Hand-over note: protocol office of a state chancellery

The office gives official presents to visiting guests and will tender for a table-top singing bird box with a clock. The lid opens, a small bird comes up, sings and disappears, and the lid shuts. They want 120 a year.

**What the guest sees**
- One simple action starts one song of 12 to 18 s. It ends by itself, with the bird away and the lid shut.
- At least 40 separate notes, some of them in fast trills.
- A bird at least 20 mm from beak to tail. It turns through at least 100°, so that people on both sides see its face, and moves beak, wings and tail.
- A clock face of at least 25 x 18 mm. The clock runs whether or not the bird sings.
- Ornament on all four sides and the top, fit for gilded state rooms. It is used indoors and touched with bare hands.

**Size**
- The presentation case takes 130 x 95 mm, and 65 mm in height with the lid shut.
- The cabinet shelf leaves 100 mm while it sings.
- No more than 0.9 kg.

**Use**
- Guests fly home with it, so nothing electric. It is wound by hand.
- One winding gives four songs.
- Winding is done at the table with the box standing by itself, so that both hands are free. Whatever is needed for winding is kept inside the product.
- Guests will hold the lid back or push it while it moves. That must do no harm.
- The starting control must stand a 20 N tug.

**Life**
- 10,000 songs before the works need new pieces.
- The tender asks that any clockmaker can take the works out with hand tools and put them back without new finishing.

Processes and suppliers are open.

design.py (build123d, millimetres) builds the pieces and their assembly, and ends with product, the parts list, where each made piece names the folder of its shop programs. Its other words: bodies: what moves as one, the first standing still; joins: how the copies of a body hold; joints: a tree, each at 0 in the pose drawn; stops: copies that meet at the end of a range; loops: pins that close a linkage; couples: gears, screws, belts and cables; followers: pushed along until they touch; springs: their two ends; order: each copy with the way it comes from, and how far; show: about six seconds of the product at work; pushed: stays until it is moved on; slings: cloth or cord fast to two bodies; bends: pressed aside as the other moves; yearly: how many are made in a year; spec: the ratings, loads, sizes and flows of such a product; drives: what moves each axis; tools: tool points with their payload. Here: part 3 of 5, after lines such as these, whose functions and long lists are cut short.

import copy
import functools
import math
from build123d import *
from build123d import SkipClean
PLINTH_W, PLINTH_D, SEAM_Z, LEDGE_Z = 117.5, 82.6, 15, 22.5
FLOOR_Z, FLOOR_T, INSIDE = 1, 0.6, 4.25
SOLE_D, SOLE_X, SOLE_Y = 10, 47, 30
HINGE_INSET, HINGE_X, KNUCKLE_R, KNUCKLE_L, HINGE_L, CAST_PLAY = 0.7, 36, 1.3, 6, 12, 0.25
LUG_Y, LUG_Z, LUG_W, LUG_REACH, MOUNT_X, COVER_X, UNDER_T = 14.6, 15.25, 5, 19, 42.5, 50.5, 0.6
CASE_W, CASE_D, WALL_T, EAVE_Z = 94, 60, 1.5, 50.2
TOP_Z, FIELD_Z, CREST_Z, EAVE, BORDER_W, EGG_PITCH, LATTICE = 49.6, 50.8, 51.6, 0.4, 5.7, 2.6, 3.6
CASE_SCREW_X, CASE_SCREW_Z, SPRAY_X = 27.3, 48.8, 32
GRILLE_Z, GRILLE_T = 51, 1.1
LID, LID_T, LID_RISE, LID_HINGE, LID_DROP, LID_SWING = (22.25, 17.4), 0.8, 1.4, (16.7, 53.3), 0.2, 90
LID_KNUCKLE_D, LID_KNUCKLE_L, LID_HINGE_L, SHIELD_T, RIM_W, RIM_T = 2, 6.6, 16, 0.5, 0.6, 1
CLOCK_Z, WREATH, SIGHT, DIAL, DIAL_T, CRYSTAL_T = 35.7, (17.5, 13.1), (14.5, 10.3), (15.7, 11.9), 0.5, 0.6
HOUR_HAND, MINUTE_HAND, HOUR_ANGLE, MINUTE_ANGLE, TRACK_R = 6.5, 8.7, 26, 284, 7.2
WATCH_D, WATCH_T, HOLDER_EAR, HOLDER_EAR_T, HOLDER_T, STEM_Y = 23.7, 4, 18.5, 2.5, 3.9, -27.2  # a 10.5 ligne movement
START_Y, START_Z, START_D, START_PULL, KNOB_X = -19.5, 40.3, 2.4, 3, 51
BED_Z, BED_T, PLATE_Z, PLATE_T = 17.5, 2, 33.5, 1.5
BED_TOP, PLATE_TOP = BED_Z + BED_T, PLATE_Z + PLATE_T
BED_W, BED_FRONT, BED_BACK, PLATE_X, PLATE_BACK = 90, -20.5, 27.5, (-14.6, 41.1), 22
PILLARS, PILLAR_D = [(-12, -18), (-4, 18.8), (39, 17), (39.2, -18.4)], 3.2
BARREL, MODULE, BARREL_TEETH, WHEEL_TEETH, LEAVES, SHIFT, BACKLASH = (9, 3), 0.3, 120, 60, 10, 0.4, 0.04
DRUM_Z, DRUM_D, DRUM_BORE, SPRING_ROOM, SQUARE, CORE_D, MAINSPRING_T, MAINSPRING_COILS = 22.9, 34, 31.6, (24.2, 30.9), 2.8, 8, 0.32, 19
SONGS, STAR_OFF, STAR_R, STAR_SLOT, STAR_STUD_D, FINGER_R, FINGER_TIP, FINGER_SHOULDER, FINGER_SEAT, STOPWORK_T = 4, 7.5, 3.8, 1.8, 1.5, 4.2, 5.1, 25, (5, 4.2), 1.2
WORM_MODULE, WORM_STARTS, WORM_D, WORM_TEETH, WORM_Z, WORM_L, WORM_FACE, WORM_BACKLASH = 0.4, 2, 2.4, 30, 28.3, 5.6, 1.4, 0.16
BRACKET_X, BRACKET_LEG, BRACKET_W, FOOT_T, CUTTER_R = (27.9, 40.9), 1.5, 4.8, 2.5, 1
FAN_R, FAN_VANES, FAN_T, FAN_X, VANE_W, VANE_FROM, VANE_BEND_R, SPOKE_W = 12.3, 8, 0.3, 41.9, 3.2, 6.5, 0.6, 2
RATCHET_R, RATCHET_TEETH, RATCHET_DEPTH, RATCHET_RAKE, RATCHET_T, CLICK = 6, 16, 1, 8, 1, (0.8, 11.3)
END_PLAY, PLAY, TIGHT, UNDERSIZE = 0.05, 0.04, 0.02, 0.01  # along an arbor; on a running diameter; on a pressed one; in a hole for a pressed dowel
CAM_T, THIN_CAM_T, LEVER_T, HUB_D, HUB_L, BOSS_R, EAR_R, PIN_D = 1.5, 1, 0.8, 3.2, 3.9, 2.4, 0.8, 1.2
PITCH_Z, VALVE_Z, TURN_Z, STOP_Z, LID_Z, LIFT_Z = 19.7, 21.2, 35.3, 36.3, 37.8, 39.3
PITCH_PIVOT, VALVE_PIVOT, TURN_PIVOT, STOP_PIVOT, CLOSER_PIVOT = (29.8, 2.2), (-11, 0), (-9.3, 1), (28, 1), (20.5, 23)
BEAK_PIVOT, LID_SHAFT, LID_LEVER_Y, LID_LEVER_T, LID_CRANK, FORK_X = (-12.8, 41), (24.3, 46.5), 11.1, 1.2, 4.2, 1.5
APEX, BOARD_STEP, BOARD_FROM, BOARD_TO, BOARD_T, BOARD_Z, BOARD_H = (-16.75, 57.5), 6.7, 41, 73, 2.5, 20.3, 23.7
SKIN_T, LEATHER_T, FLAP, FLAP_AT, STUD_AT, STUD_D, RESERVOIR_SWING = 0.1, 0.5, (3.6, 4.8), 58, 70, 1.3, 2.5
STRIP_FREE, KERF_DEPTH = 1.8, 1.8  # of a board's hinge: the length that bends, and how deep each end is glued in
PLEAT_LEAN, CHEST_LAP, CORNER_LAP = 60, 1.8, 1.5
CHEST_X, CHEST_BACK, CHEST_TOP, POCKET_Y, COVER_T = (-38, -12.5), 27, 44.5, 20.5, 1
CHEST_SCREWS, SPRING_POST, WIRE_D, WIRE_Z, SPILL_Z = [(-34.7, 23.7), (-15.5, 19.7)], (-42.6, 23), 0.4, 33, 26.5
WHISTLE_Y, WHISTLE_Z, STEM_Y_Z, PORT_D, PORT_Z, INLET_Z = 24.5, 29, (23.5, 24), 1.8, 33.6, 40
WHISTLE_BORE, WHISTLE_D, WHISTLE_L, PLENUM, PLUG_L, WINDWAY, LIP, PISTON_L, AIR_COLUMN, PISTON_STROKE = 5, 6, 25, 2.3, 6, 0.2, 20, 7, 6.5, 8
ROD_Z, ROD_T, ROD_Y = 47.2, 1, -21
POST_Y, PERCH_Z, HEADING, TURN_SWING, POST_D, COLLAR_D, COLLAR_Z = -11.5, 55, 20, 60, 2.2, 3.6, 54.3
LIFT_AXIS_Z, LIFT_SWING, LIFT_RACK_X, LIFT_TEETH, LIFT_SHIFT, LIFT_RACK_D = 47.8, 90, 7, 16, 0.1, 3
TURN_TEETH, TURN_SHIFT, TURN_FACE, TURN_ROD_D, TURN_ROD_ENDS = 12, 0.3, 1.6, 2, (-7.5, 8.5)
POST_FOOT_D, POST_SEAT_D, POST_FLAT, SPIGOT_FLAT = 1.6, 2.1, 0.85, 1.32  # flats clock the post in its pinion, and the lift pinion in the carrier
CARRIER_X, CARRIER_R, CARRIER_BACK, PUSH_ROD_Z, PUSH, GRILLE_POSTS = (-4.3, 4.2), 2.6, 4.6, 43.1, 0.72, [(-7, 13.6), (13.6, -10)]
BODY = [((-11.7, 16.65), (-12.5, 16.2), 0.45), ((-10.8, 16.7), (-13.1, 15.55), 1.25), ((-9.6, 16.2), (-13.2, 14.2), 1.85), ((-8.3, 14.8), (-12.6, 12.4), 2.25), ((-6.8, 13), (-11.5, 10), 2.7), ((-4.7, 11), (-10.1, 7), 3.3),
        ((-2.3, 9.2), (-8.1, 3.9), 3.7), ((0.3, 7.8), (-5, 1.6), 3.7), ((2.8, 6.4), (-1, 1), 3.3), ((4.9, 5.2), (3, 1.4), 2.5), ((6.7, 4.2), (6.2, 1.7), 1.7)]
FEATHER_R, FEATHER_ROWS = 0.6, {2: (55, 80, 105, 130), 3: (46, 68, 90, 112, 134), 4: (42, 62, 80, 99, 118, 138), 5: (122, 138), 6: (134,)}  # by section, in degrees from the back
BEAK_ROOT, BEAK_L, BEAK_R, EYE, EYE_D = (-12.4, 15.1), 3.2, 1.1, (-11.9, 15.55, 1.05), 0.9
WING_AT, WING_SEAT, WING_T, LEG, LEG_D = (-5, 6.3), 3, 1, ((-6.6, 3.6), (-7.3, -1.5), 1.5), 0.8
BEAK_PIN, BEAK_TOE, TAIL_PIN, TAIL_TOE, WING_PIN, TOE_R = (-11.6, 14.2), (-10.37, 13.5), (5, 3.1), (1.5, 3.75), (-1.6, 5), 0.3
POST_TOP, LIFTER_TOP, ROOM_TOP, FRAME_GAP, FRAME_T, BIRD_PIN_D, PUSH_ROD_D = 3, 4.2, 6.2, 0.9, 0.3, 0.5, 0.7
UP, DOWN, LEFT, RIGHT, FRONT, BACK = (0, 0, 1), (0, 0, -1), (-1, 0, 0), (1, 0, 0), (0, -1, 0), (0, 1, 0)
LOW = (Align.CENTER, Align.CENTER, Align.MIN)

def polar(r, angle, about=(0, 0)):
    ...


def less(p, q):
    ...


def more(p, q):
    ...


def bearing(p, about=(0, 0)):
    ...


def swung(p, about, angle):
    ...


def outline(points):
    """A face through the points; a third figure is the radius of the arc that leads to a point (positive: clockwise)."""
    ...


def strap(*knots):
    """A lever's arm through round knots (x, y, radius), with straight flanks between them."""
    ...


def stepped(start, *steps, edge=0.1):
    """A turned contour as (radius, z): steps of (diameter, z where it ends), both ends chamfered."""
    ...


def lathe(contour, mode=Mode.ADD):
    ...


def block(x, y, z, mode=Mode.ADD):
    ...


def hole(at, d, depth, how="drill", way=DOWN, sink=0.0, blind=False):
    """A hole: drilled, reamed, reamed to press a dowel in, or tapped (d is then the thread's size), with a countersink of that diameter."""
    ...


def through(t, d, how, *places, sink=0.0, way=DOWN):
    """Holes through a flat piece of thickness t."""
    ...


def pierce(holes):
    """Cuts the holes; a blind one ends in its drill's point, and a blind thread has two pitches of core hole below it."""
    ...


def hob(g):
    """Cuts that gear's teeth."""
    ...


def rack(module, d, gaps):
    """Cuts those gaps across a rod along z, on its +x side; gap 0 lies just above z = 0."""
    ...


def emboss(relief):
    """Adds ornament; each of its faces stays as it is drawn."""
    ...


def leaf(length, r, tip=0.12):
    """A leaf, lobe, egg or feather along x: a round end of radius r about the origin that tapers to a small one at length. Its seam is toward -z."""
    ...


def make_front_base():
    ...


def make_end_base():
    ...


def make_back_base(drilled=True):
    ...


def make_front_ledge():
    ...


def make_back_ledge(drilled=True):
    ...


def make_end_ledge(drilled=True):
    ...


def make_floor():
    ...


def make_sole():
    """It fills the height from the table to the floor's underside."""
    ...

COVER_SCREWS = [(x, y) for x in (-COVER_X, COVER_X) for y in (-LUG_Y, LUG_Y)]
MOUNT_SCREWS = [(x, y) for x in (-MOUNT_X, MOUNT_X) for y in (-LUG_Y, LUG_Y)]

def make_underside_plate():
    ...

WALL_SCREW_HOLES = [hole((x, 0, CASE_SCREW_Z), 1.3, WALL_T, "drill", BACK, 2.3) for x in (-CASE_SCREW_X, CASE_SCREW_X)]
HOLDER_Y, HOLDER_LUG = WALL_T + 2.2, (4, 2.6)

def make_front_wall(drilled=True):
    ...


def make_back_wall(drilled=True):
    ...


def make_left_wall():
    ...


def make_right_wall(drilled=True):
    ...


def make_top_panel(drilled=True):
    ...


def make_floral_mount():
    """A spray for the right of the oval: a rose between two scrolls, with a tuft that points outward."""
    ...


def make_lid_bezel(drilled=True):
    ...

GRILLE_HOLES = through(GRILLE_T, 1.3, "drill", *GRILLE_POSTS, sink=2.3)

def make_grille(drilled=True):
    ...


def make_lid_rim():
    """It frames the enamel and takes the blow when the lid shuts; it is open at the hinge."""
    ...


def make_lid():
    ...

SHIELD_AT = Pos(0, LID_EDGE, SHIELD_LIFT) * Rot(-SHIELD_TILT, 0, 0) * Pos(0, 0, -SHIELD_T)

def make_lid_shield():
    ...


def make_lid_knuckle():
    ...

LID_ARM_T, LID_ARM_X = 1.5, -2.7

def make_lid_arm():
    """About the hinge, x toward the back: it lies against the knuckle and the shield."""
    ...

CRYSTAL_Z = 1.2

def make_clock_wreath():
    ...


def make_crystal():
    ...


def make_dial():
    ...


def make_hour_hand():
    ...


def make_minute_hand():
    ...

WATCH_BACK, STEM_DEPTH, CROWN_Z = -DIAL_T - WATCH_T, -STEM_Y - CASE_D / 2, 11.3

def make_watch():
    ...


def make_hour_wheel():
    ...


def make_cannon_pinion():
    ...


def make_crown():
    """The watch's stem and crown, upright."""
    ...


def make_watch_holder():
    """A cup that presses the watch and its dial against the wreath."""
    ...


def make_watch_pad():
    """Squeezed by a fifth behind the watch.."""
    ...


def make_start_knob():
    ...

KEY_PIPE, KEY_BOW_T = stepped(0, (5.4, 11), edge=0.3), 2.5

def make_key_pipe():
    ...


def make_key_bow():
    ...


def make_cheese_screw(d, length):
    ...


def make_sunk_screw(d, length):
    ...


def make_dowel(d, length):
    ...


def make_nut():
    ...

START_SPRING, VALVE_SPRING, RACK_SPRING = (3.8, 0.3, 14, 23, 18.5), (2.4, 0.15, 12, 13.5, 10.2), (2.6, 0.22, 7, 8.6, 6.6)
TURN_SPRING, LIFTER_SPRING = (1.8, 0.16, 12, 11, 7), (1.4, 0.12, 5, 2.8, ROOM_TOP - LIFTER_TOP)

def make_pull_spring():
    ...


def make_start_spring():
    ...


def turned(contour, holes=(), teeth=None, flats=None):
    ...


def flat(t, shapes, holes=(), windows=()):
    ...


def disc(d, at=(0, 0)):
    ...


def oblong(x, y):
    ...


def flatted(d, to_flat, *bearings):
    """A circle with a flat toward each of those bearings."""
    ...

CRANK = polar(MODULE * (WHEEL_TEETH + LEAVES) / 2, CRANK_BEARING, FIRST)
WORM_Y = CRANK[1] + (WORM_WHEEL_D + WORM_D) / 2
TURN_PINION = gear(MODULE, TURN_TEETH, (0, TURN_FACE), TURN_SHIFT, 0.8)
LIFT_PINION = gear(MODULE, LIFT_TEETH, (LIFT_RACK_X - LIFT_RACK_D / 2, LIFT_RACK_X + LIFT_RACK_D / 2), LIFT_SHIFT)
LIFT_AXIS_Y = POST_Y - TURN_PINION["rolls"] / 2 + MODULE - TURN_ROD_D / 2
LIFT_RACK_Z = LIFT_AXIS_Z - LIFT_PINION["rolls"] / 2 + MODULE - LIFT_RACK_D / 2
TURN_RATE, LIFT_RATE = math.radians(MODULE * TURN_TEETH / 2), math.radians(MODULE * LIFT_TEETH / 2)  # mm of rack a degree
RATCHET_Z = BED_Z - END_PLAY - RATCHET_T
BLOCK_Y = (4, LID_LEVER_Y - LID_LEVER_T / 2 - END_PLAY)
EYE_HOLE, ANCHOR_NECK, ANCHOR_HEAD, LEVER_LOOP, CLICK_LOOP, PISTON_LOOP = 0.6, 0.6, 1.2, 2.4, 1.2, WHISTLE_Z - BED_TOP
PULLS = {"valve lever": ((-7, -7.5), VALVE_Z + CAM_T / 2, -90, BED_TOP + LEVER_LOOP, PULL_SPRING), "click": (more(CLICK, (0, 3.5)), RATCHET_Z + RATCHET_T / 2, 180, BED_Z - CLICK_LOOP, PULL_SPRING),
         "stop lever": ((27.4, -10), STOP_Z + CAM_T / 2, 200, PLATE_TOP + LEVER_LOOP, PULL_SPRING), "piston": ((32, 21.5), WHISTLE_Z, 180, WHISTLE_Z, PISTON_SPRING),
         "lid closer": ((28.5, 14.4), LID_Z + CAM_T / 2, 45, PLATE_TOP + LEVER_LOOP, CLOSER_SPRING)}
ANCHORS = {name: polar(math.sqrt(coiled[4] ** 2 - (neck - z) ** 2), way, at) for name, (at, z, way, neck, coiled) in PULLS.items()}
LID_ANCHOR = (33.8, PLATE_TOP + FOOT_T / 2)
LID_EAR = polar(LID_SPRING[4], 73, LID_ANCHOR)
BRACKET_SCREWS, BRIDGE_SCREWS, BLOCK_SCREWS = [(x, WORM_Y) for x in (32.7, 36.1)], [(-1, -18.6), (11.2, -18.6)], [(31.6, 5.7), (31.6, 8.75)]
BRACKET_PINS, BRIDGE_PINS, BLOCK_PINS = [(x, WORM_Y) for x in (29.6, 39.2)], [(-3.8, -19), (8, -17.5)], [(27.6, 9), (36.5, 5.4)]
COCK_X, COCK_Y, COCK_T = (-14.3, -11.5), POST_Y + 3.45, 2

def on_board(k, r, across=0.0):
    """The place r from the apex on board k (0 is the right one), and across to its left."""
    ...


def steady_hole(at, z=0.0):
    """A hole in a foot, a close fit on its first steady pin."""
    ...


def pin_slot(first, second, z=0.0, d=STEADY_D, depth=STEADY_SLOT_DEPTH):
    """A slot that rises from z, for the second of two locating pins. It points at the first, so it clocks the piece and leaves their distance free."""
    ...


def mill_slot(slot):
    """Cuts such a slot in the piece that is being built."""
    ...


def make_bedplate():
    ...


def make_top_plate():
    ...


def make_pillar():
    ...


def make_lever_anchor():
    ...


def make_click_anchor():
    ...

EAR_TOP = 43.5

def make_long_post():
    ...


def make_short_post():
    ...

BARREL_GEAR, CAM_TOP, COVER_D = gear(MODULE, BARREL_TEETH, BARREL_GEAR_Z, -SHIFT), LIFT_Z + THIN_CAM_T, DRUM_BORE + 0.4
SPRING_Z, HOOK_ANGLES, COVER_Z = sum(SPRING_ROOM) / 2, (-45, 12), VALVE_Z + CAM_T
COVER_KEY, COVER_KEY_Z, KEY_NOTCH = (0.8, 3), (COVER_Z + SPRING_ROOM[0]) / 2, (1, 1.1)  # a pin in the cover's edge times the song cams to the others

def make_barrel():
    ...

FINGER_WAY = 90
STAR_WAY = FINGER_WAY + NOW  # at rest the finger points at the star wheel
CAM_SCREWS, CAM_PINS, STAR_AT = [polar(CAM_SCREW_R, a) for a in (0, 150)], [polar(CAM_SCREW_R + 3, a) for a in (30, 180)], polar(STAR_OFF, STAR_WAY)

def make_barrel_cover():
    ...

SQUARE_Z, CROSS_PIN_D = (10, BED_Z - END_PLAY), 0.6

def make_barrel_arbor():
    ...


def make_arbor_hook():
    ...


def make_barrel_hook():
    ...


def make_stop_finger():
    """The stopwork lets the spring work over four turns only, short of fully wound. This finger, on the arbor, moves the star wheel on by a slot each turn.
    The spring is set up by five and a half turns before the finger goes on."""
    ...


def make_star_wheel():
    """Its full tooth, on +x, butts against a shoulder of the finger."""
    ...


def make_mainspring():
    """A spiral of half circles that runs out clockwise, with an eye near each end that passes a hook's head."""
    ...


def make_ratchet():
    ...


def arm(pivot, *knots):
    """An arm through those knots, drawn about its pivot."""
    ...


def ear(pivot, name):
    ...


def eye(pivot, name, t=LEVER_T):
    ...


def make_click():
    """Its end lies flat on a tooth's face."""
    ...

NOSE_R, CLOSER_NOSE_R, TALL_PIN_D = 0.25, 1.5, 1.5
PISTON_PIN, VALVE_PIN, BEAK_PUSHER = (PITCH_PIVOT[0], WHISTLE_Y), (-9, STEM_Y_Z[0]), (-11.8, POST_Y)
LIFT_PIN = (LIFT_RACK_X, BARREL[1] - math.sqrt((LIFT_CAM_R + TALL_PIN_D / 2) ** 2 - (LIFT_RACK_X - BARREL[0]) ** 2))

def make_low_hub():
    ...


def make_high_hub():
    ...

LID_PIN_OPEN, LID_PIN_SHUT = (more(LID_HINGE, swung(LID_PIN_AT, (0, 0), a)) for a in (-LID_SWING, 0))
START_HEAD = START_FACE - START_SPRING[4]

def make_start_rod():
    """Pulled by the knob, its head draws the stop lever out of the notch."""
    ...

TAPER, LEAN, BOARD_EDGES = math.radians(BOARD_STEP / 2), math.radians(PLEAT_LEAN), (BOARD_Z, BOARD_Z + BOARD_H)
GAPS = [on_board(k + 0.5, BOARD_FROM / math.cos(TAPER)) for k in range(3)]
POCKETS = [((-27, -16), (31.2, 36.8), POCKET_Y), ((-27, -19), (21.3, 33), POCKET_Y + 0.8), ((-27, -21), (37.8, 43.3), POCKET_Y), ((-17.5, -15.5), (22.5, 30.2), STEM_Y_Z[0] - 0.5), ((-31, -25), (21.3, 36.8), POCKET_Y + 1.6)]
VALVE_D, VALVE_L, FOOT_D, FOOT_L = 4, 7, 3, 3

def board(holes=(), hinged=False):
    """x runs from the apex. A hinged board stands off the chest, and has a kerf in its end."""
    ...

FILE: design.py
STUD_HOLE = [hole((STUD_AT, BOARD_EDGES[1], BOARD_T / 2), STUD_D, 4.3, way=FRONT, blind=True)]


def make_inlet_board():
    return board(through(BOARD_T, 2, "cut", (FLAP_AT, PORT_Z)))


def make_pump_board():
    return board(STUD_HOLE, hinged=True)


def make_middle_board():
    return board()


def make_reservoir_board():
    return board(through(BOARD_T, 2, "cut", (FLAP_AT, SPILL_Z)), hinged=True)


def make_board_hinge():
    """A strip that bends between the two kerfs: 0.3 N mm and 1% of strain at the end of the pump's stroke."""
    return flat(LEATHER_T, oblong((BOARD_FROM - KERF_DEPTH, BOARD_FROM + STRIP_FREE + KERF_DEPTH), BOARD_EDGES))


def make_flap():
    """Glued along its upper edge; the port lies at the origin. It passes the pump's flow at about 0.2 kPa."""
    return flat(SKIN_T, oblong((-FLAP[0] / 2, FLAP[0] / 2), (-FLAP[0] / 2, FLAP[1] - FLAP[0] / 2)))


# Each gusset is one skin over all three chambers. It is glued across the whole edge of each board, and sinks between them in pleats.
# The side gussets lap onto the chest, and the front gusset's tabs lap over them at the corners, where glue fills the nicks between the tabs.
FOLD_R, LAP_W = 1.5 * SKIN_T, BOARD_T - 2 * SKIN_T * math.tan(LEAN / 2)
FOLD, FRONT_FOLD, MITRE_FOLD = 2 * math.degrees(math.asin(math.sin(LEAN) * math.cos(TAPER))), 2 * PLEAT_LEAN - BOARD_STEP, math.degrees(math.acos(math.sin(LEAN) ** 2))
SKIN_FROM, SKIN_TO = BOARD_FROM - CHEST_LAP, BOARD_TO - 2 * SKIN_T


def half_gap(r):
    """From the fold at a board's edge to the middle of the chamber, at r along the board."""
    return r * math.tan(TAPER) - LAP_W / 2 - FOLD_R * math.sin(LEAN)


def side_width(r):
    """The flat between two folds of a side gusset's pleat."""
    return half_gap(r) / math.cos(LEAN) - FOLD_R * math.tan(math.radians(FOLD / 2)) * math.hypot(1, math.tan(TAPER) / math.cos(LEAN))


def pleats(lap, side, fold, lap_tabs=None, side_tabs=None):
    """Four laps with three pleats between them. Each panel as (its corners, the angle of the fold from its second corner to its third, the tabs on its two ends)."""
    a, b = side[1:3]
    facing = [polar(math.dist(side[k], a), bearing(b, a) - bearing(side[k], a)) for k in (1, 0, 3, 2)]
    return [(lap, -PLEAT_LEAN, lap_tabs), (side, fold, side_tabs), (facing, -PLEAT_LEAN, side_tabs)] * 3 + [(lap, 0, lap_tabs)]


def tabs_of(corners, tabs):
    """Each tab of a panel as (the ends of its fold, that fold's angle, its corners); tabs is (the angle, how much shorter the tab is at each side)."""
    return [(a, b, tabs[0], [(0, 0), (tabs[1], CORNER_LAP), (math.dist(a, b) - tabs[1], CORNER_LAP), (math.dist(a, b), 0)]) for a, b in (corners[:2], corners[2:]) if tabs]


FRONT_W = half_gap(BOARD_TO - SKIN_T / 4) / (math.cos(LEAN) + math.sin(LEAN) * math.tan(TAPER)) - FOLD_R * math.tan(math.radians(FRONT_FOLD / 2))
SKIN_L, SKIN_H, MITRE = SKIN_TO - SKIN_FROM, BOARD_H + 2 * SKIN_T, FRONT_W * math.sin(LEAN)
SIDE_PANELS = pleats([(0, 0), (0, LAP_W), (SKIN_L, LAP_W), (SKIN_L, 0)], [(0, 0), (0, side_width(SKIN_FROM)), (SKIN_L - MITRE, side_width(SKIN_TO - MITRE)), (SKIN_L, 0)], FOLD)
FRONT_PANELS = pleats([(SKIN_T, 0), (SKIN_T, LAP_W), (SKIN_H - SKIN_T, LAP_W), (SKIN_H - SKIN_T, 0)], [(-SKIN_T, 0), (MITRE - SKIN_T, FRONT_W), (SKIN_H - SKIN_T - MITRE, FRONT_W), (SKIN_H - SKIN_T, 0)],
                      FRONT_FOLD, (-90, 0.1), (-MITRE_FOLD, 1.7))
# Where the first panel lies; x runs from the apex along the middle chamber, and z out of the boards' edges.
SIDE_START, FRONT_START = (Rot(0, 0, -1.5 * BOARD_STEP) * place for place in (Pos(SKIN_FROM, -LAP_W / 2, SKIN_T / 2), Pos(BOARD_TO + SKIN_T / 2, -LAP_W / 2, SKIN_T) * Rot(0, 90, 0)))


def crease(frame, a, b, angle):
    """Adds a fold along that edge of a panel, and gives the place of the panel beyond it."""
    r = math.copysign(FOLD_R, angle)
    axis = frame * Pos(*a, r) * Rot(0, 0, bearing(b, a))
    add(axis * Rot(min(angle, 0), 0, 0) * Solid.revolve(Plane.XZ * oblong((0, math.dist(a, b)), (-r - SKIN_T / 2, -r + SKIN_T / 2)), abs(angle), Axis.X))
    return axis * Rot(angle, 0, 0) * Pos(0, 0, -r)


def gusset(panels, frame, holes=()):
    with BuildPart() as skin:
        for corners, angle, tabs in panels:
            extrude(frame * outline(corners), SKIN_T / 2, both=True)
            for *fold, tab in tabs_of(corners, tabs):
                extrude(crease(frame, *fold) * outline(tab), SKIN_T / 2, both=True)
            if angle:
                frame = crease(frame, *corners[1:3], angle)
        pierce(holes)
    return skin.part


def make_side_gusset():
    return gusset(SIDE_PANELS, SIDE_START, through(SKIN_T, STUD_D, "cut", polar(STUD_AT, BOARD_STEP / 2)))


def make_front_gusset():
    return gusset(FRONT_PANELS, FRONT_START)


PUMP_STUD = stepped(BOARD_EDGES[1] - 4, (STUD_D - PLAY, BOARD_EDGES[1] + SKIN_T), (2.4, ROD_Z))
PUMP_STUD_THREAD = [hole((0, 0, ROD_Z), 1.4, 2.05, "tap", blind=True)]
WIRE_POST, PIN_POST = (stepped(BED_Z + 0.1, (2 + TIGHT, BED_TOP), (3, z + 1.6)) for z in (WIRE_Z, SPILL_Z))
WIRE_HOLE, SPILL_HOLE = [hole((0, 1.5, WIRE_Z), WIRE_D + 0.05, 3, way=FRONT)], [hole((1.5, 0, SPILL_Z), 0.8, 3, "press", LEFT)]


def make_pump_stud():
    return turned(PUMP_STUD, PUMP_STUD_THREAD)


def make_spring_post():
    return turned(WIRE_POST, WIRE_HOLE)


def make_spill_post():
    return turned(PIN_POST, SPILL_HOLE)


# The reservoir's spring runs along x from its post, and is bent toward +y to lean on the board: 0.6 kPa empty, 0.8 where the spill pin opens.
# The pumps give 10 to 16 ml/s and the whistle takes 8, so the wind stays near that upper figure.
WIRE_TIP, WIRE_BACK, WIRE_FOOT, WIRE_BEND_R, WIRE_PRELOAD = on_board(3, 66.5, BOARD_T / 2 + 0.46 * WIRE_D), 1.6, 4, 10, 14
WIRE_REACH = (SPRING_POST[1] - WIRE_FOOT - WIRE_TIP[1], WIRE_TIP[0] - SPRING_POST[0])
WIRE_ANGLE = bearing(WIRE_REACH)
WIRE_ARC = WIRE_BEND_R * math.tan(math.radians(WIRE_ANGLE / 2))


def make_reservoir_spring():
    with BuildPart() as wire:
        with BuildLine():
            FilletPolyline((-WIRE_BACK, 0), (WIRE_FOOT, 0), more((WIRE_FOOT, 0), WIRE_REACH), radius=WIRE_BEND_R)
        with BuildSketch(Plane.YZ.offset(-WIRE_BACK)):
            Circle(WIRE_D / 2)
        sweep()
    return wire.part


# ================================================================ valve and whistle: z runs to the right from the chest's side
VALVE_BODY = stepped(-VALVE_L, (VALVE_D - PLAY, 0))
VALVE_BODY_HOLES = [hole((0, 0, -VALVE_L), 2, 4, way=UP, blind=True), hole((0, 0, 0), 1, 3, "ream"), hole((0, VALVE_D / 2, sum(POCKETS[3][0]) / 2 - CHEST_X[1]), 1.6, VALVE_D / 2 - 0.5, way=FRONT)]
POPPET_BACK = -VALVE_L - LEATHER_T - 0.8
VALVE_GAP = 0.3  # between stem and lever while the valve is shut
POPPET = stepped(POPPET_BACK - 7, (2, POPPET_BACK), (3.4, -VALVE_L - LEATHER_T), (1 - PLAY, VALVE_PIN[0] - PIN_D / 2 - VALVE_GAP - CHEST_X[1]))


def make_valve_body():
    return turned(VALVE_BODY, VALVE_BODY_HOLES)


def make_poppet():
    """Its tail carries the spring."""
    return turned(POPPET)


def make_valve_pad():
    return flat(LEATHER_T, disc(3.4), windows=disc(1))


WHISTLE, MOUTH = stepped(-FOOT_L, (FOOT_D - PLAY, 0), (WHISTLE_D, WHISTLE_L)), (WHISTLE_BORE / 2 - WINDWAY - 0.1, PLENUM + PLUG_L)
WHISTLE_HOLES = [hole((0, 0, WHISTLE_L), WHISTLE_BORE, WHISTLE_L - PLENUM + 0.3, "ream", blind=True), hole((0, 0, -FOOT_L), PORT_D, FOOT_L + 2, way=UP)]
PLUG = stepped(0, (WHISTLE_BORE - PLAY, PLUG_L))
PISTON, PISTON_SOCKET = stepped(0, (WHISTLE_BORE - PLAY, PISTON_L)), [hole((0, 0, PISTON_L), 1.3, 3.2, blind=True)]
PISTON_X = CHEST_X[1] + MOUTH[1] + AIR_COLUMN


def make_whistle():
    """The notch on its +x side leaves a sharp lip opposite the windway."""
    with BuildPart() as tube:
        lathe(WHISTLE)
        extrude(Plane.XZ * Pos(*MOUTH) * Rot(0, 0, -LIP) * oblong((0, 4), (0, 4)), WHISTLE_D, both=True, mode=Mode.SUBTRACT)
        pierce(WHISTLE_HOLES)
    return tube.part


def make_whistle_plug():
    with BuildPart() as plug:
        lathe(PLUG)
        block((WHISTLE_BORE / 2 - WINDWAY, WHISTLE_BORE), (-WHISTLE_BORE, WHISTLE_BORE), (0, PLUG_L), Mode.SUBTRACT)
    return plug.part


def make_piston():
    return turned(PISTON, PISTON_SOCKET)


PISTON_EYE = eye(PISTON_PIN, "piston")


def make_piston_rod():
    """About the pitch lever's pin; the piston's spring holds the end of the slot against that pin."""
    heel, r = PISTON_X + PISTON_L - PISTON_PIN[0], PIN_D / 2
    shapes = [oblong((heel - 3, heel), (-0.47, 0.47)), oblong((heel, -PISTON_STROKE), (-0.9, 0.9)), oblong((-PISTON_STROKE - 2, 2), (-1.8, 1.5)), arm(PISTON_PIN, (PISTON_PIN[0] + 1.6, WHISTLE_Y - 1, 0.7), (*PULLS["piston"][0], 0.6)), ear(PISTON_PIN, "piston")]
    return flat(LEVER_T, shapes, PISTON_EYE, oblong((-PISTON_STROKE - r - 0.3, r), (-r - 0.45, r + 0.1)))


# ================================================================ the bird's bridge and carrier: all
TRUNNION_D, SPIGOT_D, SPIGOT_END, CHEEK_R = 3.4, 3, 2.55, 2.7
CHEEKS = [(CARRIER_X[0] - 1.7, CARRIER_X[0] - CAST_PLAY), (CARRIER_X[1] + END_PLAY, LIFT_PINION["z"][0] - 0.2)]  # the turn spring keeps the carrier against the right one
HOUSING_X, HOUSING_Y, HOUSING_Z = (CHEEKS[1][0], LIFT_RACK_X + 2.6), (-24.1, -7.9), (41.5, 46.7)
RACK_ENDS, BRIDGE_FOOT = (-16, LIFT_PIN[1] + 1.3), (BED_FRONT, -15.4)
BRIDGE_HOLES = [hole((CHEEKS[0][0], LIFT_AXIS_Y, LIFT_AXIS_Z), TRUNNION_D, CHEEKS[1][1] - CHEEKS[0][0], "ream", RIGHT),
                hole((LIFT_RACK_X, HOUSING_Y[1], LIFT_RACK_Z), LIFT_RACK_D, HOUSING_Y[1] - RACK_ENDS[0] + RACK_SPRING[4], "ream", FRONT, blind=True),
                hole((*GRILLE_POSTS[1], EAR_TOP), 2, EAR_TOP - HOUSING_Z[0], "ream"), *(hole((*at, PLATE_TOP + FOOT_T), 1.7, FOOT_T) for at in BRIDGE_SCREWS), steady_hole(BRIDGE_PINS[0], PLATE_TOP)]
BRIDGE_SLOT = pin_slot(*BRIDGE_PINS, PLATE_TOP)


def make_bridge(drilled=True):
    """Two cheeks for the carrier, and a housing for the lift rack that reaches over the cams."""
    y, z, r, foot = LIFT_AXIS_Y, LIFT_AXIS_Z, CHEEK_R, BRIDGE_FOOT
    cheek = outline([(y - r - 1, PLATE_TOP), (foot[1], PLATE_TOP), (foot[1], z - 4.6), (y + r, z - 1.6), (y + r, z), (y - r, z, -r - 0.001), (y - r, z - 2), (y - r - 1, z - 6)])
    with BuildPart() as bridge:
        block((CHEEKS[0][0], BRIDGE_SCREWS[1][0] + 1.6), foot, (PLATE_TOP, PLATE_TOP + FOOT_T))
        block(HOUSING_X, foot, (PLATE_TOP, HOUSING_Z[0]))
        block(HOUSING_X, HOUSING_Y, HOUSING_Z)
        block((CHEEKS[1][1], HOUSING_X[1]), (y - 3.1, y + 3.1), (z - 3, z), Mode.SUBTRACT)  # the pinion's way
        add([Solid.extrude(Plane.YZ.offset(x0) * cheek, (x1 - x0, 0, 0)) for x0, x1 in CHEEKS])
        extrude(Pos(0, 0, HOUSING_Z[0]) * strap((HOUSING_X[1], GRILLE_POSTS[1][1], 2), (*GRILLE_POSTS[1], 2)), EAR_TOP - HOUSING_Z[0])
        block((LIFT_RACK_X - TALL_PIN_D / 2 - 0.1, LIFT_RACK_X + TALL_PIN_D / 2 + 0.1), (LIFT_PIN[1] - LIFT_SWING * LIFT_RATE - 1.1, 0), (PLATE_TOP, LIFT_RACK_Z - 0.5), Mode.SUBTRACT)  # the slot for the rack's pin
        if drilled:
            mill_slot(BRIDGE_SLOT)
            pierce(BRIDGE_HOLES)
    return bridge.part


POST_OFF, CARRIER_FOOT = POST_Y - LIFT_AXIS_Y, -2.8

CARRIER_HOLES = [hole((CARRIER_X[0], 0, 0), TURN_ROD_D + 0.1, CARRIER_X[1] - CARRIER_X[0], way=RIGHT), hole((CARRIER_X[0], 0, 0), SPIGOT_D, -SPIGOT_END - CARRIER_X[0], "mill", RIGHT),
                 hole((0, POST_OFF, CARRIER_R), 2.4, CARRIER_R, "ream"), hole((0, POST_OFF, 0), POST_FOOT_D, -CARRIER_FOOT, "ream")]
PINION_SLOT = (5, TURN_FACE + 2 * END_PLAY, 0.3)  # long, high, and its floor


def make_carrier(drilled=True):
    """About the lift axis. The post stands in it, and the turn rod runs through it."""
    r = CARRIER_R
    with BuildPart() as carrier:
        extrude(Plane.YZ.offset(CARRIER_X[0]) * outline([(0, CARRIER_FOOT), (CARRIER_BACK - 0.7, CARRIER_FOOT), (CARRIER_BACK, CARRIER_FOOT + 0.7), (CARRIER_BACK, r), (0, r), (-r, 0, -r), (-r, CARRIER_FOOT + r), (0, CARRIER_FOOT, -r)][1:]), CARRIER_X[1] - CARRIER_X[0])
        with BuildSketch(Plane.XZ.offset(-PINION_SLOT[2])):
            RectangleRounded(*PINION_SLOT[:2], 0.5)
        extrude(amount=-CARRIER_BACK, mode=Mode.SUBTRACT)
        extrude(Plane.YZ.offset(SPIGOT_END) * flatted(SPIGOT_D, SPIGOT_FLAT, -90), CARRIER_X[1] - SPIGOT_END, dir=RIGHT, mode=Mode.SUBTRACT)
        pierce([h for h in CARRIER_HOLES if drilled or h["how"] == "mill"])
    return carrier.part


TRUNNION = stepped(CHEEKS[0][0], (TRUNNION_D - PLAY, CARRIER_X[0]), (SPIGOT_D + TIGHT, -SPIGOT_END - END_PLAY))
TRUNNION_BORE = [hole((0, 0, TRUNNION[-1][1]), TURN_ROD_D, TRUNNION[-1][1] - TRUNNION[0][1], "ream")]
TURN_SPRING_END = TURN_ROD_ENDS[1] + TURN_SPRING[4]
LIFT_ARBOR = stepped(SPIGOT_END + END_PLAY, (SPIGOT_D + TIGHT, CARRIER_X[1]), (TRUNNION_D - PLAY, LIFT_PINION["z"][0]), (LIFT_PINION["d"], LIFT_PINION["z"][1]), (3, TURN_SPRING_END + 1.5))
LIFT_FLAT = SPIGOT_FLAT, (SPIGOT_END, CARRIER_X[1]), -180 / LIFT_TEETH
LIFT_ARBOR_BORE = [hole((0, 0, LIFT_ARBOR[0][1]), TURN_ROD_D, TURN_SPRING_END - LIFT_ARBOR[0][1], "ream", UP, blind=True)]


def make_trunnion():
    return turned(TRUNNION, TRUNNION_BORE)


def make_lift_pinion():
    """Its hollow tail holds the turn rod's spring."""
    return turned(LIFT_ARBOR, LIFT_ARBOR_BORE, LIFT_PINION, LIFT_FLAT)


TURN_ROD, TURN_GAPS = stepped(TURN_ROD_ENDS[0], (TURN_ROD_D - PLAY, TURN_ROD_ENDS[1])), range(-3, 5)
LIFT_ROD, LIFT_GAPS = stepped(RACK_ENDS[0] - LIFT_AXIS_Y, (LIFT_RACK_D - PLAY, RACK_ENDS[1] - LIFT_AXIS_Y)), range(-2, 6)
LIFT_PIN_HOLE = [hole((-LIFT_RACK_D / 2, 0, LIFT_PIN[1] - LIFT_AXIS_Y), TALL_PIN_D, LIFT_RACK_D, "press", RIGHT)]


def make_turn_rod():
    with BuildPart() as rod:
        lathe(TURN_ROD)
        rack(MODULE, TURN_ROD_D, TURN_GAPS)
    return rod.part


def make_lift_rack():
    with BuildPart() as rod:
        lathe(LIFT_ROD)
        rack(MODULE, LIFT_RACK_D, LIFT_GAPS)
        pierce(LIFT_PIN_HOLE)
    return rod.part


TURN_BLANK, BIRD_FLAT = stepped(0, (TURN_PINION["d"], TURN_FACE)), (POST_FLAT, (LIFT_AXIS_Z - TURN_FACE / 2, LIFT_AXIS_Z + TURN_FACE / 2), 0)
BIRD_POST = stepped(LIFT_AXIS_Z + CARRIER_FOOT - 0.2, (POST_FOOT_D - PLAY, LIFT_AXIS_Z - TURN_FACE / 2), (POST_SEAT_D + TIGHT, LIFT_AXIS_Z + TURN_FACE / 2), (2.4 - PLAY, LIFT_AXIS_Z + CARRIER_R + END_PLAY), (COLLAR_D, COLLAR_Z), (POST_D, PERCH_Z + POST_TOP))
POST_BORE = [hole((0, 0, z), PUSH_ROD_D + 0.1, (BIRD_POST[-1][1] - BIRD_POST[0][1]) / 2 + 0.1, way=way) for z, way in ((BIRD_POST[0][1], UP), (BIRD_POST[-1][1], DOWN))]


def post_seat():
    return flatted(POST_SEAT_D, POST_FLAT, 0)


def make_turn_pinion():
    with BuildPart() as pinion:
        lathe(TURN_BLANK)
        hob(TURN_PINION)
        extrude(post_seat(), TURN_FACE, dir=UP, mode=Mode.SUBTRACT)
    return pinion.part


def make_bird_post():
    return turned(BIRD_POST, POST_BORE, flats=BIRD_FLAT)


# ================================================================ the bird: x toward its tail, y up from the perch, z to its left
ROD_NOTCH = 0.7
PUSH_ROD_L = PERCH_Z + POST_TOP + ROD_NOTCH - PUSH_ROD_Z
SPINE = [(*BEAK_PIN, 0.75), (-9.6, 13.2, 1), (-8.5, 11.2, 0.9), (-4.6, 7, 1.1), (-0.3, 4.3, 2.5), (*TAIL_PIN, 0.7)]
FRAME_HOLES, LIFTER_HOLE, LEVER_EYE = through(FRAME_T, BIRD_PIN_D, "press", BEAK_PIN, TAIL_PIN), through(LEVER_T, BIRD_PIN_D, "ream", WING_PIN), through(LEVER_T, BIRD_PIN_D + 0.05, "drill", (0, 0))


def make_push_rod():
    with BuildPart() as rod:
        Cylinder(PUSH_ROD_D / 2, PUSH_ROD_L, align=LOW)
    return rod.part


def make_bird_frame():
    """Two of them straddle the post, with the levers between.."""
    post, spring = math.sqrt(POST_D ** 2 - FRAME_GAP ** 2) / 2 + 0.01, LIFTER_SPRING[0] / 2 + 0.05
    room = outline([(-post, 0), (post, 0), (post, POST_TOP), (spring, POST_TOP), (spring, ROOM_TOP), (-spring, ROOM_TOP), (-spring, POST_TOP), (-post, POST_TOP)])
    return flat(FRAME_T, strap(*SPINE), FRAME_HOLES, [room, strap((*WING_PIN, 0.33), (WING_PIN[0], WING_PIN[1] + PUSH + 0.1, 0.33))])


def make_lifter():
    """It rides on the push rod. Its two hooks hold beak and tail up until it rises."""
    (bx, by), (tx, ty) = more(BEAK_TOE, (0, TOE_R)), more(TAIL_TOE, (0, TOE_R))
    body = [oblong((-1.6, tx - 0.5), (POST_TOP, LIFTER_TOP)), oblong((0.8, tx + 0.35), (ty, ty + 0.45)), oblong((-0.35, 0.35), (POST_TOP, LIFTER_TOP + 0.7)),
            strap((-1.6, POST_TOP + 0.6, 0.6), (*WING_PIN, 0.6), (-4.6, 6.6, 0.45), (-8.4, 10.8, 0.45), (bx + 0.95, by - 1, 0.35), (bx + 0.95, by + 0.1, 0.3)), oblong((bx - 0.1, bx + 0.95), (by, by + 0.4))]
    return flat(LEVER_T, body, LIFTER_HOLE, oblong((-PUSH_ROD_D / 2 - 0.02, PUSH_ROD_D / 2 + 0.02), (0, POST_TOP + ROD_NOTCH)))


def make_lower_beak():
    (x, y), p = BEAK_ROOT, BEAK_PIN
    bill = outline([less(corner, p) for corner in ((x - BEAK_L + 0.4, y - 0.05), (x - BEAK_L + 0.4, y - 0.25), (x - 0.6, y - 0.9), (p[0] - 0.2, p[1] - 0.45), (p[0] - 0.4, p[1] + 0.4), (x - 0.2, y - 0.05))])
    return flat(LEVER_T, [bill, arm(p, (*p, 0.6), (*more(BEAK_TOE, (-0.55, 0.15)), 0.17), (*BEAK_TOE, 0.15)), disc(2 * TOE_R, less(BEAK_TOE, p))], LEVER_EYE)


BEAK_CONE = [(BEAK_R, 0), (0.8 * BEAK_R, 0.4 * BEAK_L), (0.15, BEAK_L)]


def make_upper_beak():
    with BuildPart() as beak:
        lathe(BEAK_CONE)
        block((-2, 2), (-2, 0), (-1, 5), Mode.SUBTRACT)
    return beak.part


TAIL_ROOT, TAIL_T = (7, 2.1), 1


def make_tail_lever():
    p, (x, y) = TAIL_PIN, TAIL_ROOT
    return flat(LEVER_T, [arm(p, (*TAIL_TOE, 0.2), (TAIL_TOE[0] + 0.9, TAIL_TOE[1] - 0.1, 0.2), (*p, 0.6), (x - 0.3, y + TAIL_T / 2, 0.3)), disc(2 * TOE_R, less(TAIL_TOE, p)), Pos(-p[0], -p[1]) * oblong((x - 0.3, x + 1), (y + 0.2, y + TAIL_T - 0.1))], LEVER_EYE)


def make_tail():
    """Five feathers in a fan, x from its root and z up."""
    tips = [(polar(length, angle, (-1.5, 0)), angle) for length, angle in ((4.5, -20), (5, -10), (5.4, 0), (5, 10), (4.5, 20))]
    with BuildPart() as tail:
        with BuildSketch():
            add([strap((0.9, 0.6 * tip[1], 0.7), (*tip, 0.6)) for tip, angle in tips])
            add(oblong((-1, 1), (-LEVER_T / 2 - 0.02, LEVER_T / 2 + 0.02)), mode=Mode.SUBTRACT)
        extrude(amount=TAIL_T)
        emboss([Pos(*tip, TAIL_T - 0.2) * Rot(0, 0, 180 + angle) * leaf(1.7, 0.5, 0.25) for tip, angle in tips])
    return tail.part


WING = [(-5, 6.5, 1.7), (-2, 6, 2.3), (2, 4.9, 1.7), (7, 3.2, 0.55)]
WING_FEATHERS = [((6.9, 3.23), 161, 5, 0.48), ((4.9, 4.55), 152, 4.5, 0.5), ((4.3, 3.55), 171, 4.5, 0.5), ((2.2, 5.85), 157, 3, 0.55), ((1.2, 4.05), 174, 3, 0.55), ((1, 5.2), 162, 2.4, 0.58), ((-1.1, 7.2), 168, 2.2, 0.62), ((-1.5, 5.9), 172, 1.6, 0.62), ((-1.9, 4.6), 166, 1.8, 0.62)]
WING_SOCKET_D, WING_SCREW_D = 1.5, 0.6
WING_SOCKET = polar((BIRD_PIN_D - WING_SOCKET_D) / 2, bearing(WING_PIN, WING_AT) + 82, WING_PIN)


def wing_holes(side):
    return [hole((*WING_AT, 0), 0.9, WING_T, "ream", (0, 0, side)), hole((*WING_SOCKET, 0), WING_SOCKET_D, 0.45, "drill", (0, 0, side), blind=True)]


def make_left_wing(drilled=True):
    with BuildPart() as wing:
        with BuildSketch():
            add(strap(*WING))
        extrude(amount=WING_T)
        emboss([Pos(*tip, WING_T - 0.17 - 0.01 * k) * Rot(0, 0, way) * leaf(length, r, 0.3) for k, (tip, way, length, r) in enumerate(WING_FEATHERS)])
        pierce(wing_holes(1) * drilled)
    return wing.part


def mirrored(piece):
    with BuildPart() as other:
        add(mirror(piece, Plane.XY, mode=Mode.PRIVATE))
    return other.part


def make_right_wing(drilled=True):
    return mirrored(make_left_wing(drilled))


def body_loft(sections, wall=0.0, deepest=9.0):
    rings = []
    for back, breast, half in sections:
        across = Plane(((back[0] + breast[0]) / 2, (back[1] + breast[1]) / 2), x_dir=(*less(back, breast), 0), z_dir=(back[1] - breast[1], breast[0] - back[0], 0))
        rings.append(across * Wire([Edge.make_ellipse(math.dist(back, breast) / 2 - wall, min(half - wall, deepest))]))
    return Solid.make_loft(rings)


def plumage():
    """Rows of small feathers from the cheek to the flank. Each lies on the body from one section to the next, with its round end toward the tail."""
    def under_skin(section, angle, depth):
        back, breast, half = section
        across = math.cos(math.radians(angle)) * (0.5 - depth / math.dist(back, breast))
        return Vector(*((a + b) / 2 + (a - b) * across for a, b in zip(back, breast)), (half - depth) * math.sin(math.radians(angle)))

    feathers = []
    for k, angles in FEATHER_ROWS.items():
        for angle in angles:
            end, root = under_skin(BODY[k + 1], angle, FEATHER_R - 0.17), under_skin(BODY[k], angle, FEATHER_R - 0.1)
            feathers.append(Plane(end, x_dir=root - end, z_dir=(root - end).cross(Vector(UP).cross(root - end))) * leaf(0.95 * (root - end).length, FEATHER_R, 0.4))
    return feathers


BEAK_AT = Plane((*BEAK_ROOT, 0), x_dir=UP, z_dir=LEFT).location
LEG_L, LEG_WAY = math.dist(*LEG[:2]), (*polar(1, bearing(LEG[0], LEG[1])), 0)


def shell_holes(side):
    """For the eye, the wing's screw and pin, and the leg."""
    return [hole((*EYE[:2], side * (EYE[2] + 0.5)), EYE_D + 0.05, 0.75, "drill", (0, 0, -side), blind=True), hole((*WING_AT, side * WING_SEAT), WING_SCREW_D, 1.3, "tap", (0, 0, -side)), hole((WING_PIN[0], WING_PIN[1] + PUSH / 2, side * WING_SEAT), 1.6, 2, "drill", (0, 0, -side)),
            hole((*polar(LEG_L - 1.4, bearing(LEG[0], LEG[1]), LEG[1]), side * LEG[2]), LEG_D + 0.05, 1.5, "drill", LEG_WAY, blind=True)]


def shell_rooms(wall=1.15):
    """The hollow, the room for the frame and the levers, mouth and vent, and the seats of beak and post.."""
    x, y = BEAK_ROOT
    frame = strap(*[(u, v, r + 0.1) for u, v, r in SPINE]) + oblong((BEAK_TOE[0] - 0.3, BEAK_TOE[0] + 1.4), (BEAK_TOE[1], BEAK_TOE[1] + PUSH + 0.8))
    slots = [outline([(x - 3, y), (x - 3, y - 4), (BEAK_PIN[0], BEAK_PIN[1] - 0.7), (BEAK_PIN[0], y)]), outline([(TAIL_PIN[0], TAIL_PIN[1] - 0.7), (8, 1.3), (8, 3.4), (TAIL_PIN[0], TAIL_PIN[1] + 0.7)])]
    return [body_loft(BODY[4:9], wall, WING_SEAT + 0.05 - wall), Solid.extrude(frame.face(), (0, 0, FRAME_GAP / 2 + FRAME_T + 0.02)), *(Solid.extrude(slot, (0, 0, LEVER_T / 2 + 0.1)) for slot in slots),
            BEAK_AT * make_upper_beak().solid(), Solid.make_cylinder(POST_D / 2 + 0.03, POST_TOP, Plane((0, 0, 0), z_dir=BACK))]


def make_left_shell(drilled=True):
    """Half of the body, hollow, with a seat for the wing."""
    with BuildPart() as shell:
        add(body_loft(BODY))
        block((-20, 20), (-5, 20), (-6, 0), Mode.SUBTRACT)
        emboss(plumage())
        for room in shell_rooms():
            add(room, mode=Mode.SUBTRACT)
        with BuildSketch(Plane.XY.offset(WING_SEAT)):
            add([strap(*[(*swung(knot[:2], WING_AT, a), knot[2] + 0.15) for knot in WING]) for a in (0, 14)])
        extrude(amount=2, mode=Mode.SUBTRACT)
        pierce(shell_holes(1) * drilled)
    return shell.part


def make_right_shell(drilled=True):
    return mirrored(make_left_shell(drilled))


def make_leg():
    with BuildPart() as leg:
        Cylinder(LEG_D / 2, LEG_L, align=LOW)
    return leg.part


def make_eye():
    with BuildPart() as glass:
        Sphere(EYE_D / 2)
    return glass.part


# ================================================================ placing
ALONG_X, ALONG_Y, UPRIGHT, FLIPPED = Rot(0, 90, 0), Rot(-90, 0, 0), Rot(90, 0, 0), Rot(180, 0, 0)  # z goes to +x, to +y, to -y, to -z
PLINTH_SIDES, CASE_SIDES = ([Rot(0, 0, 90 * k) * Pos(0, -size[k % 2] / 2) for k in range(4)] for size in ((PLINTH_D, PLINTH_W), (CASE_D, CASE_W)))  # front, right, back, left
PLINTH_HINGE = (0, PLINTH_D / 2 - HINGE_INSET, SEAM_Z)
LID_TURNED = Pos(0, *LID_HINGE) * Rot(-LID_SWING, 0, 0)
LID_AT, CLOCK = LID_TURNED * Pos(0, -LID_HINGE[0], -LID_DROP), Pos(0, -CASE_D / 2, CLOCK_Z) * UPRIGHT
LIFT_AXIS, BIRD = Pos(0, LIFT_AXIS_Y, LIFT_AXIS_Z), Pos(0, POST_Y, PERCH_Z) * Rot(0, 0, HEADING) * UPRIGHT
WORM_AT = Pos(CRANK[0], WORM_Y, WORM_Z) * ALONG_X
VALVE_AT, WHISTLE_AT = Pos(CHEST_X[1], *STEM_Y_Z) * ALONG_X, Pos(CHEST_X[1], WHISTLE_Y, WHISTLE_Z) * ALONG_X * Rot(0, 0, 180)
COCK_AT = Pos(BEAK_PIVOT[0], COCK_Y, BEAK_PIVOT[1]) * UPRIGHT
LEVER_LINES = [Pos(*PITCH_PIVOT, BED_TOP), Pos(*VALVE_PIVOT, BED_TOP), Pos(*TURN_PIVOT, PLATE_TOP), Pos(*STOP_PIVOT, PLATE_TOP), COCK_AT, Pos(*CLOSER_PIVOT, PLATE_TOP)]
PITCH_HUB_AT, VALVE_HUB_AT, TURN_HUB_AT, STOP_HUB_AT, BEAK_HUB_AT, CLOSER_HUB_AT = (place * Pos(0, 0, END_PLAY) for place in LEVER_LINES)
FAN_AT, POST_AT = WORM_AT * Pos(0, 0, FAN_X - CRANK[0]), Pos(0, POST_Y) * Rot(0, 0, 180 / TURN_TEETH - 90)
SPRUNG = ("valve lever", "click", "stop lever")
KEY_AT = Pos(-30, -12, FLOOR_Z + FLOOR_T + KEY_PIPE[1][0]) * ALONG_Y


def radial(k, r=0.0, z=0.0):
    """x runs from the apex along board k, or along the middle of a chamber."""
    return Pos(*on_board(k, r), z) * Rot(0, 0, -90 - k * BOARD_STEP)


BOARDS = [radial(k) * Pos(0, BOARD_T / 2) * UPRIGHT for k in range(4)]
FLAPS = [*(Pos(x, POCKET_Y + SKIN_T, PORT_Z) * UPRIGHT for x, y in GAPS[:2]), Pos(GAPS[1][0], CHEST_BACK, INLET_Z) * UPRIGHT, BOARDS[0] * Pos(FLAP_AT, PORT_Z, BOARD_T), BOARDS[3] * Pos(FLAP_AT, SPILL_Z, -SKIN_T)]


def hooked(eye_at, neck_at):
    """Where a spring lies between that eye and that anchor."""
    return Plane(eye_at, z_dir=Vector(neck_at) - Vector(eye_at)).location * Pos(0, 0, EYE_HOLE / 2)


def pulled(name):
    at, z, _, neck, _ = PULLS[name]
    return hooked((*at, z), (*ANCHORS[name], neck))


LID_SPRING_AT = hooked((LID_EAR[0], LID_LEVER_Y, LID_EAR[1]), (LID_ANCHOR[0], BLOCK_Y[1] + CLICK_LOOP, LID_ANCHOR[1]))


def at_hole(h, sunk=0.0):
    """Where a screw stands in that hole."""
    return Plane(h["at"], z_dir=[-c for c in h["way"]]).location * Pos(0, 0, -sunk)


def where(place, *point):
    return [round(c, 4) for c in (place * Pos(*point)).position]


def way_of(place, *axis):
    return [round(a - b, 5) for a, b in zip((place * Pos(*axis)).position, place.position)]


LEVER_SCREW, ROD_SCREW, WING_SCREW = (1.4, 1.5, 2, HUB_L + 2 * END_PLAY, 3, 0.8), (1.4, 1.5, 2, ROD_T + 2 * END_PLAY, 3, 0.55), (WING_SCREW_D, 1, 0.9, WING_T + 2 * END_PLAY, 1.3, 0.3)

if __name__ == "__main__":
    end_base, end_ledge, floral_mount, pillar, pull_spring = make_end_base(), make_end_ledge(), make_floral_mount(), make_pillar(), make_pull_spring()
    low_hub, high_hub, lever_anchor, click_anchor = make_low_hub(), make_high_hub(), make_lever_anchor(), make_click_anchor()
    board_hinge, flap, side_gusset, bird_frame, leg, glass_eye, nut = make_board_hinge(), make_flap(), make_side_gusset(), make_bird_frame(), make_leg(), make_eye(), make_nut()
    sole = make_sole()
    assembly = Compound(children=[
        PLINTH_SIDES[0] * make_front_base(),  # Front base-1
        *[place * end_base for place in PLINTH_SIDES[1::2]],  # End base
        PLINTH_SIDES[2] * make_back_base(),  # Back base-1
        Pos(0, 0, FLOOR_Z) * make_floor(),  # Floor-1
        *[Pos(x, y) * sole for x in (-SOLE_X, SOLE_X) for y in (-SOLE_Y, SOLE_Y)],  # Sole
        *[Pos(x - HINGE_L / 2, *PLINTH_HINGE[1:]) * ALONG_X * make_dowel(PIN_D, HINGE_L) for x in (-HINGE_X, HINGE_X)],  # Plinth hinge pin
        KEY_AT * make_key_pipe(),  # Key pipe-1
        KEY_AT * Pos(0, 0, KEY_PIPE[-1][1]) * UPRIGHT * Pos(0, 0, -KEY_BOW_T / 2) * make_key_bow(),  # Key bow-1
        PLINTH_SIDES[0] * make_front_ledge(),  # Front ledge-1
        *[place * end_ledge for place in PLINTH_SIDES[1::2]],  # End ledge
        PLINTH_SIDES[2] * make_back_ledge(),  # Back ledge-1
        Pos(0, 0, LUG_Z - UNDER_T) * make_underside_plate(),  # Underside plate-1
        *[Pos(*at, LUG_Z - UNDER_T) * FLIPPED * make_cheese_screw(1.6, 2.5) for at in COVER_SCREWS],  # Underside screw
        *[Pos(*at, LUG_Z + 0.25) * FLIPPED * make_sunk_screw(1.6, 4) for at in MOUNT_SCREWS],  # Movement screw
        CASE_SIDES[0] * make_front_wall(),  # Front wall-1
        CASE_SIDES[1] * make_right_wall(),  # Right wall-1
        CASE_SIDES[2] * make_back_wall(),  # Back wall-1
        CASE_SIDES[3] * make_left_wall(),  # Left wall-1
        Pos(0, 0, 0) * make_top_panel(),  # Top panel-1
        *[place * at_hole(h, -0.025) * make_sunk_screw(1.2, 3) for place in CASE_SIDES[::2] for h in WALL_SCREW_HOLES],  # Case screw
        *[Rot(0, 0, a) * Pos(SPRAY_X, 0, FIELD_Z) * floral_mount for a in (0, 180)],  # Floral mount
        Pos(0, 0, FIELD_Z) * make_lid_bezel(),  # Lid bezel-1
        Pos(0, 0, GRILLE_Z) * make_grille(),  # Grille-1
        *[Pos(0, 0, GRILLE_Z) * at_hole(h, -0.025) * make_sunk_screw(1.2, 3) for h in GRILLE_HOLES],  # Grille screw
        LID_AT * make_lid(),  # Lid-1
        LID_AT * make_lid_rim(),  # Lid rim-1
        LID_AT * SHIELD_AT * make_lid_shield(),  # Lid shield-1
        LID_TURNED * ALONG_X * make_lid_knuckle(),  # Lid knuckle-1
        LID_TURNED * Plane.YZ.offset(LID_ARM_X).location * make_lid_arm(),  # Lid arm-1
        Pos(LID_ARM_X, *LID_PIN_OPEN) * ALONG_X * make_dowel(0.8, 5),  # Lid pin-1
        *[Pos(x, *LID_HINGE) * ALONG_X * make_dowel(0.8, LID_HINGE_L / 2) for x in (-LID_HINGE_L / 2, 0)],  # Lid hinge pin
        CLOCK * make_clock_wreath(),  # Clock wreath-1
        CLOCK * Pos(0, 0, CRYSTAL_Z) * make_crystal(),  # Crystal-1
        CLOCK * Pos(0, 0, -DIAL_T) * make_dial(),  # Dial-1
        CLOCK * Pos(0, 0, 0.15) * Rot(0, 0, -HOUR_ANGLE) * make_hour_hand(),  # Hour hand-1
        CLOCK * Pos(0, 0, 0.6) * Rot(0, 0, -MINUTE_ANGLE) * make_minute_hand(),  # Minute hand-1
        CLOCK * make_watch(),  # Watch-1
        CLOCK * Pos(0, 0, WATCH_BACK - LEATHER_T) * make_watch_pad(),  # Watch pad-1
        CLOCK * make_hour_wheel(),  # Hour wheel-1
        CLOCK * make_cannon_pinion(),  # Cannon pinion-1
        Pos(0, STEM_Y, CROWN_Z) * make_crown(),  # Crown-1
        Pos(0, WALL_T - CASE_D / 2, CLOCK_Z) * ALONG_Y * make_watch_holder(),  # Watch holder-1
        *[Pos(x, HOLDER_Y - CASE_D / 2, CLOCK_Z + HOLDER_EAR_T) * make_cheese_screw(1.6, 5) for x in (-HOLDER_EAR, HOLDER_EAR)],  # Holder screw
        Pos(KNOB_X, START_Y, START_Z) * ALONG_X * make_start_knob(),  # Start knob-1
        Pos(0, START_Y, START_Z) * ALONG_X * make_start_rod(),  # Start rod-1
        Pos(START_HEAD, START_Y, START_Z) * ALONG_X * make_start_spring(),  # Start spring-1

        Pos(0, 0, BED_Z) * make_bedplate(),  # Bedplate-1
        Pos(0, 0, PLATE_Z) * make_top_plate(),  # Top plate-1
        *[Pos(*at) * pillar for at in PILLARS],  # Pillar
        *[Pos(*at, PLATE_TOP) * nut for at in PILLARS],  # Pillar nut
        Pos(*GRILLE_POSTS[0]) * make_long_post(),  # Long grille post-1
        Pos(*GRILLE_POSTS[1]) * make_short_post(),  # Short grille post-1
        Pos(*BARREL) * make_barrel(),  # Barrel-1
        Pos(*BARREL) * make_barrel_cover(),  # Barrel cover-1
        Pos(*BARREL) * make_barrel_arbor(),  # Barrel arbor-1
        Pos(*BARREL) * make_mainspring(),  # Mainspring-1
        Pos(*polar(CORE_D / 2, HOOK_ANGLES[0], BARREL), SPRING_Z) * Rot(0, 0, HOOK_ANGLES[0]) * ALONG_X * make_arbor_hook(),  # Arbor hook-1
        Pos(*polar(DRUM_BORE / 2, HOOK_ANGLES[1], BARREL), SPRING_Z) * Rot(0, 0, HOOK_ANGLES[1] + 180) * ALONG_X * make_barrel_hook(),  # Barrel hook-1
        Pos(BARREL[0] - COVER_D / 2 - 0.9, BARREL[1], COVER_KEY_Z) * ALONG_X * make_dowel(*COVER_KEY),  # Cover key-1
        *[Pos(*more(BARREL, at), SPRING_ROOM[0]) * FLIPPED * make_dowel(PIN_D, 4) for at in CAM_PINS],  # Song cam pin
        Pos(*more(BARREL, STAR_AT), SPRING_ROOM[0]) * FLIPPED * make_dowel(STAR_STUD_D, 4),  # Star stud-1
        Pos(*more(BARREL, STAR_AT), VALVE_Z + END_PLAY) * Rot(0, 0, STAR_WAY - 180 / (SONGS + 1)) * make_star_wheel(),  # Star wheel-1
        Pos(*BARREL, VALVE_Z + END_PLAY) * Rot(0, 0, FINGER_WAY) * make_stop_finger(),  # Stop finger-1
        Pos(*BARREL, RATCHET_Z) * make_ratchet(),  # Ratchet-1
        Pos(BARREL[0] - 2.5, BARREL[1], RATCHET_Z - CROSS_PIN_D / 2) * ALONG_X * make_dowel(CROSS_PIN_D, 5),  # Ratchet pin-1
        Pos(*CLICK, RATCHET_Z) * make_click(),  # Click-1
